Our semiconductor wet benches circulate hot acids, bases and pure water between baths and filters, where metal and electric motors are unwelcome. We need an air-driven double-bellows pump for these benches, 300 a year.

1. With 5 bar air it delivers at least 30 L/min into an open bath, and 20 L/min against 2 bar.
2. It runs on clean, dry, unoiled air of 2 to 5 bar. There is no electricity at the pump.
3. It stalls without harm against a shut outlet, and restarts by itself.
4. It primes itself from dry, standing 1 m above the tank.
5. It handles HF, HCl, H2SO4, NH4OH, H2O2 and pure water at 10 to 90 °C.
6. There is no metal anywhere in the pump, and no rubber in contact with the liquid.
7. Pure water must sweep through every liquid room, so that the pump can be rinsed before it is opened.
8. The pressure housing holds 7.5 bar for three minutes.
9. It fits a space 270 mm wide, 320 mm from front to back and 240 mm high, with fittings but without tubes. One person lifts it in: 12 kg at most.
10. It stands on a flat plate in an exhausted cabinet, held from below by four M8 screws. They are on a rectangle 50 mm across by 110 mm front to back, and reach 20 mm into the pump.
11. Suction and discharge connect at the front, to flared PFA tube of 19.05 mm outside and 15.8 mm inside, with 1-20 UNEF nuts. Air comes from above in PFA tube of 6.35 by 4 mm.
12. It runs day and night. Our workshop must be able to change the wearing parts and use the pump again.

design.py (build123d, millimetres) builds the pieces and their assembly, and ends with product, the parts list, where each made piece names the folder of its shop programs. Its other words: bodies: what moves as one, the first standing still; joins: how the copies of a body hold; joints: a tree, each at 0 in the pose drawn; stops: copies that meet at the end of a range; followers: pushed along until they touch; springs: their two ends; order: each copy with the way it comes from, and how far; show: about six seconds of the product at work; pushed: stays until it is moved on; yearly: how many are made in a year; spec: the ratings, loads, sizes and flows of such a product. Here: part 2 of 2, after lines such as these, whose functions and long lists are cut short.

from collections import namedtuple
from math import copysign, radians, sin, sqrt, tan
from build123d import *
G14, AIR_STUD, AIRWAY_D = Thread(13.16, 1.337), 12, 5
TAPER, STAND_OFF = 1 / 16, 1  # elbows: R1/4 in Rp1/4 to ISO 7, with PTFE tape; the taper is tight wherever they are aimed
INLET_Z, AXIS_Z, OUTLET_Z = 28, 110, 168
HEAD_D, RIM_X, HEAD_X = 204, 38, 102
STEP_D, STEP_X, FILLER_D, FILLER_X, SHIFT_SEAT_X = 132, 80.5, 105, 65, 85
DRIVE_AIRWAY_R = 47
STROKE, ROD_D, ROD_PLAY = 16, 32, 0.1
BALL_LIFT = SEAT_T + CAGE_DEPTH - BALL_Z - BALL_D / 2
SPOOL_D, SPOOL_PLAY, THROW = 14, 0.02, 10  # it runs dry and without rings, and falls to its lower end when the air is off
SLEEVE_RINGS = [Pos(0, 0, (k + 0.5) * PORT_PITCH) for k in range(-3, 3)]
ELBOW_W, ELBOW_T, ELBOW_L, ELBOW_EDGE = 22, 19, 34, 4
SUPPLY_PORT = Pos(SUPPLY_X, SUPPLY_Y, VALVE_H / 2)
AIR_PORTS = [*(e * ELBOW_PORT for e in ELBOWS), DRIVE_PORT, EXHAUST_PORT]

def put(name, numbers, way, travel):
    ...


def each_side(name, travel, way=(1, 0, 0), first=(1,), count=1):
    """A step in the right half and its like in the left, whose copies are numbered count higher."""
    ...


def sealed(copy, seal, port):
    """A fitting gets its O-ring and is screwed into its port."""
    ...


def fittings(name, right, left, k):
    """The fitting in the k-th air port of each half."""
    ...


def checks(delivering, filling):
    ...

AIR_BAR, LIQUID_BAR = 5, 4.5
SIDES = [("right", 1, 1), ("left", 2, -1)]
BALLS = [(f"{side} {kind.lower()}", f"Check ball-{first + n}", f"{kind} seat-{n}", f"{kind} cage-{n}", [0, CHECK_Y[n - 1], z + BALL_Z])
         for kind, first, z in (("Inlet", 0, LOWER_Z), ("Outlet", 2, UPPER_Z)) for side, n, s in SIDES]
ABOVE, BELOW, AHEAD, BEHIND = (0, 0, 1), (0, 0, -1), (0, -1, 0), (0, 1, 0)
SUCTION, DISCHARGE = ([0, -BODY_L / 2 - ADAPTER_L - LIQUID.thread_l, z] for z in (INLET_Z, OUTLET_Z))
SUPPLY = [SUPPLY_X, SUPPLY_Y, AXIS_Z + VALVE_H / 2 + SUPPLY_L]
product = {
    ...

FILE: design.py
    "order": [
        {"put": ["Body-1"]},
        put("Inlet seat", (1, 2), ABOVE, 180), put("Check ball", (1, 2), ABOVE, 180), put("Inlet cage", (1, 2), ABOVE, 180),
        put("Outlet seat", (1, 2), ABOVE, 70), put("Check ball", (3, 4), ABOVE, 70), put("Outlet cage", (1, 2), ABOVE, 70),
        put("Plug", (1, 2), ABOVE, 30), put("Adapter", (1, 2), AHEAD, 30),
        put("Rod seal", (1,), (1, 0, 0), 130), put("Rod", (1,), (1, 0, 0), 130),
        *each_side("Bellows", 90), *each_side("Head seal", 15),
        *(step for side, n, s in SIDES for step in (
            {"group": f"{side} shifter", "steps": [{"put": [f"Shift piston-{n}"]}, put("Canister cap", (n,), (-s, 0, 0), 45),
                                                   put("Canister", (n,), (s, 0, 0), 40)]},
            {"put": [f"@{side} shifter"], "from": [s, 0, 0], "travel": 80})),
        *each_side("Head", 60),
        put("Discharge tube", (1,), AHEAD, 20), put("Flare nut", (1, 2), AHEAD, 90),
        {"group": "valve", "steps": [
            {"put": ["Valve body-1"]},
            {"group": "sealed sleeve", "steps": [{"put": ["Sleeve-1"]}, *(put("Sleeve seal", (k + 1,), ABOVE, 80) for k in range(len(SLEEVE_RINGS)))]},
            {"put": ["@sealed sleeve"], "from": BELOW, "travel": 110}, put("Spool", (1,), ABOVE, 110),
            *each_side("End plug", 20, BELOW), put("Blanking ball", (1,), (-1, 0, 0), 30), put("Blanking screw", (1,), (-1, 0, 0), 25),
            *each_side("Elbow", 45, BELOW, (3,), 3), *fittings("Elbow nipple", 3, 6, 3), *fittings("Valve nipple", 1, 2, 4),
            *sealed("Supply nipple-1", 2 * len(AIR_PORTS) + 1, SUPPLY_PORT),  # after the upper elbow, which swings over this port
            *fittings("Muffler base", 1, 2, 5), *each_side("Porous disc", 30), *each_side("Muffler cup", 40)]},
        {"put": ["@valve"], "from": BEHIND, "travel": 40}, put("Valve screw", (1, 2), BEHIND, 70),
        *each_side("Elbow", 20, first=(1, 2), count=3), *fittings("Elbow nipple", 1, 4, 1), *fittings("Elbow nipple", 2, 5, 2),
        *each_side("Drive tube", 30, (1, 1, 0)), *each_side("Shift tube", 30, (1, 1, 0)),
        *each_side("Air nut", 12, BEHIND, (1, 2), 4), *each_side("Air nut", 12, first=(3, 4), count=4),
        put("Supply tube", (1,), ABOVE, 20), put("Supply nut", (1,), ABOVE, 100),
    ],
    "show": [
        {"move": checks("right", "left"), "seconds": 0.3}, {"move": {"rod": -STROKE / 2}, "seconds": 1},
        {"move": {"spool": THROW, **checks("left", "right")}, "seconds": 0.5}, {"move": {"rod": STROKE / 2}, "seconds": 2},
        {"move": {"spool": 0, **checks("right", "left")}, "seconds": 0.5}, {"move": {"rod": -STROKE / 2}, "seconds": 2},
    ],
    "spec": {
        "bar": AIR_BAR, "range_c": [5, 100],  # above 40 C the air is limited to 4 bar
        "meets": ["HF", "HCl", "H2SO4", "NH4OH", "H2O2"],
        "wetted": ["Body-1", "Rod-1", "Rod seal-1", "Discharge tube-1", *(c for _, *copies, at in BALLS for c in copies),
                   *(f"{name}-{n}" for name in ("Bellows", "Plug", "Adapter") for n in (1, 2))],
        "mates": [["Discharge tube-1", "tube 19.05"], ["Supply tube-1", "tube 6.35"], ["Adapter-2", "flare for 19.05 PFA"], ["Body-1", "M8"]],
        "size": [2 * (HEAD_X + STAND_OFF + ELBOW_T), None, None], "grams": 10900,
        "loads": [{"in": copy, "bar": AIR_BAR} for copy in ("Body-1", "Head-1", "Head-2", "Valve body-1")],
        "flows": [
            *({"of": "acid", "bar": LIQUID_BAR, "in": SUCTION, "out": DISCHARGE, "open": {f"{side} inlet": BALL_LIFT, f"{side} outlet": BALL_LIFT},
               "shut": {f"{side} inlet": 0, f"{side} outlet": 0}} for side, n, s in SIDES),
            *({"of": "air", "bar": AIR_BAR, "in": SUPPLY, "out": [s * (FILLER_X + AIRWAY_D), 0, AXIS_Z + s * DRIVE_AIRWAY_R],
               "open": {"spool": THROW * (s < 0)}, "shut": {"spool": THROW * (s > 0)}} for side, n, s in SIDES),
        ],
    },
}
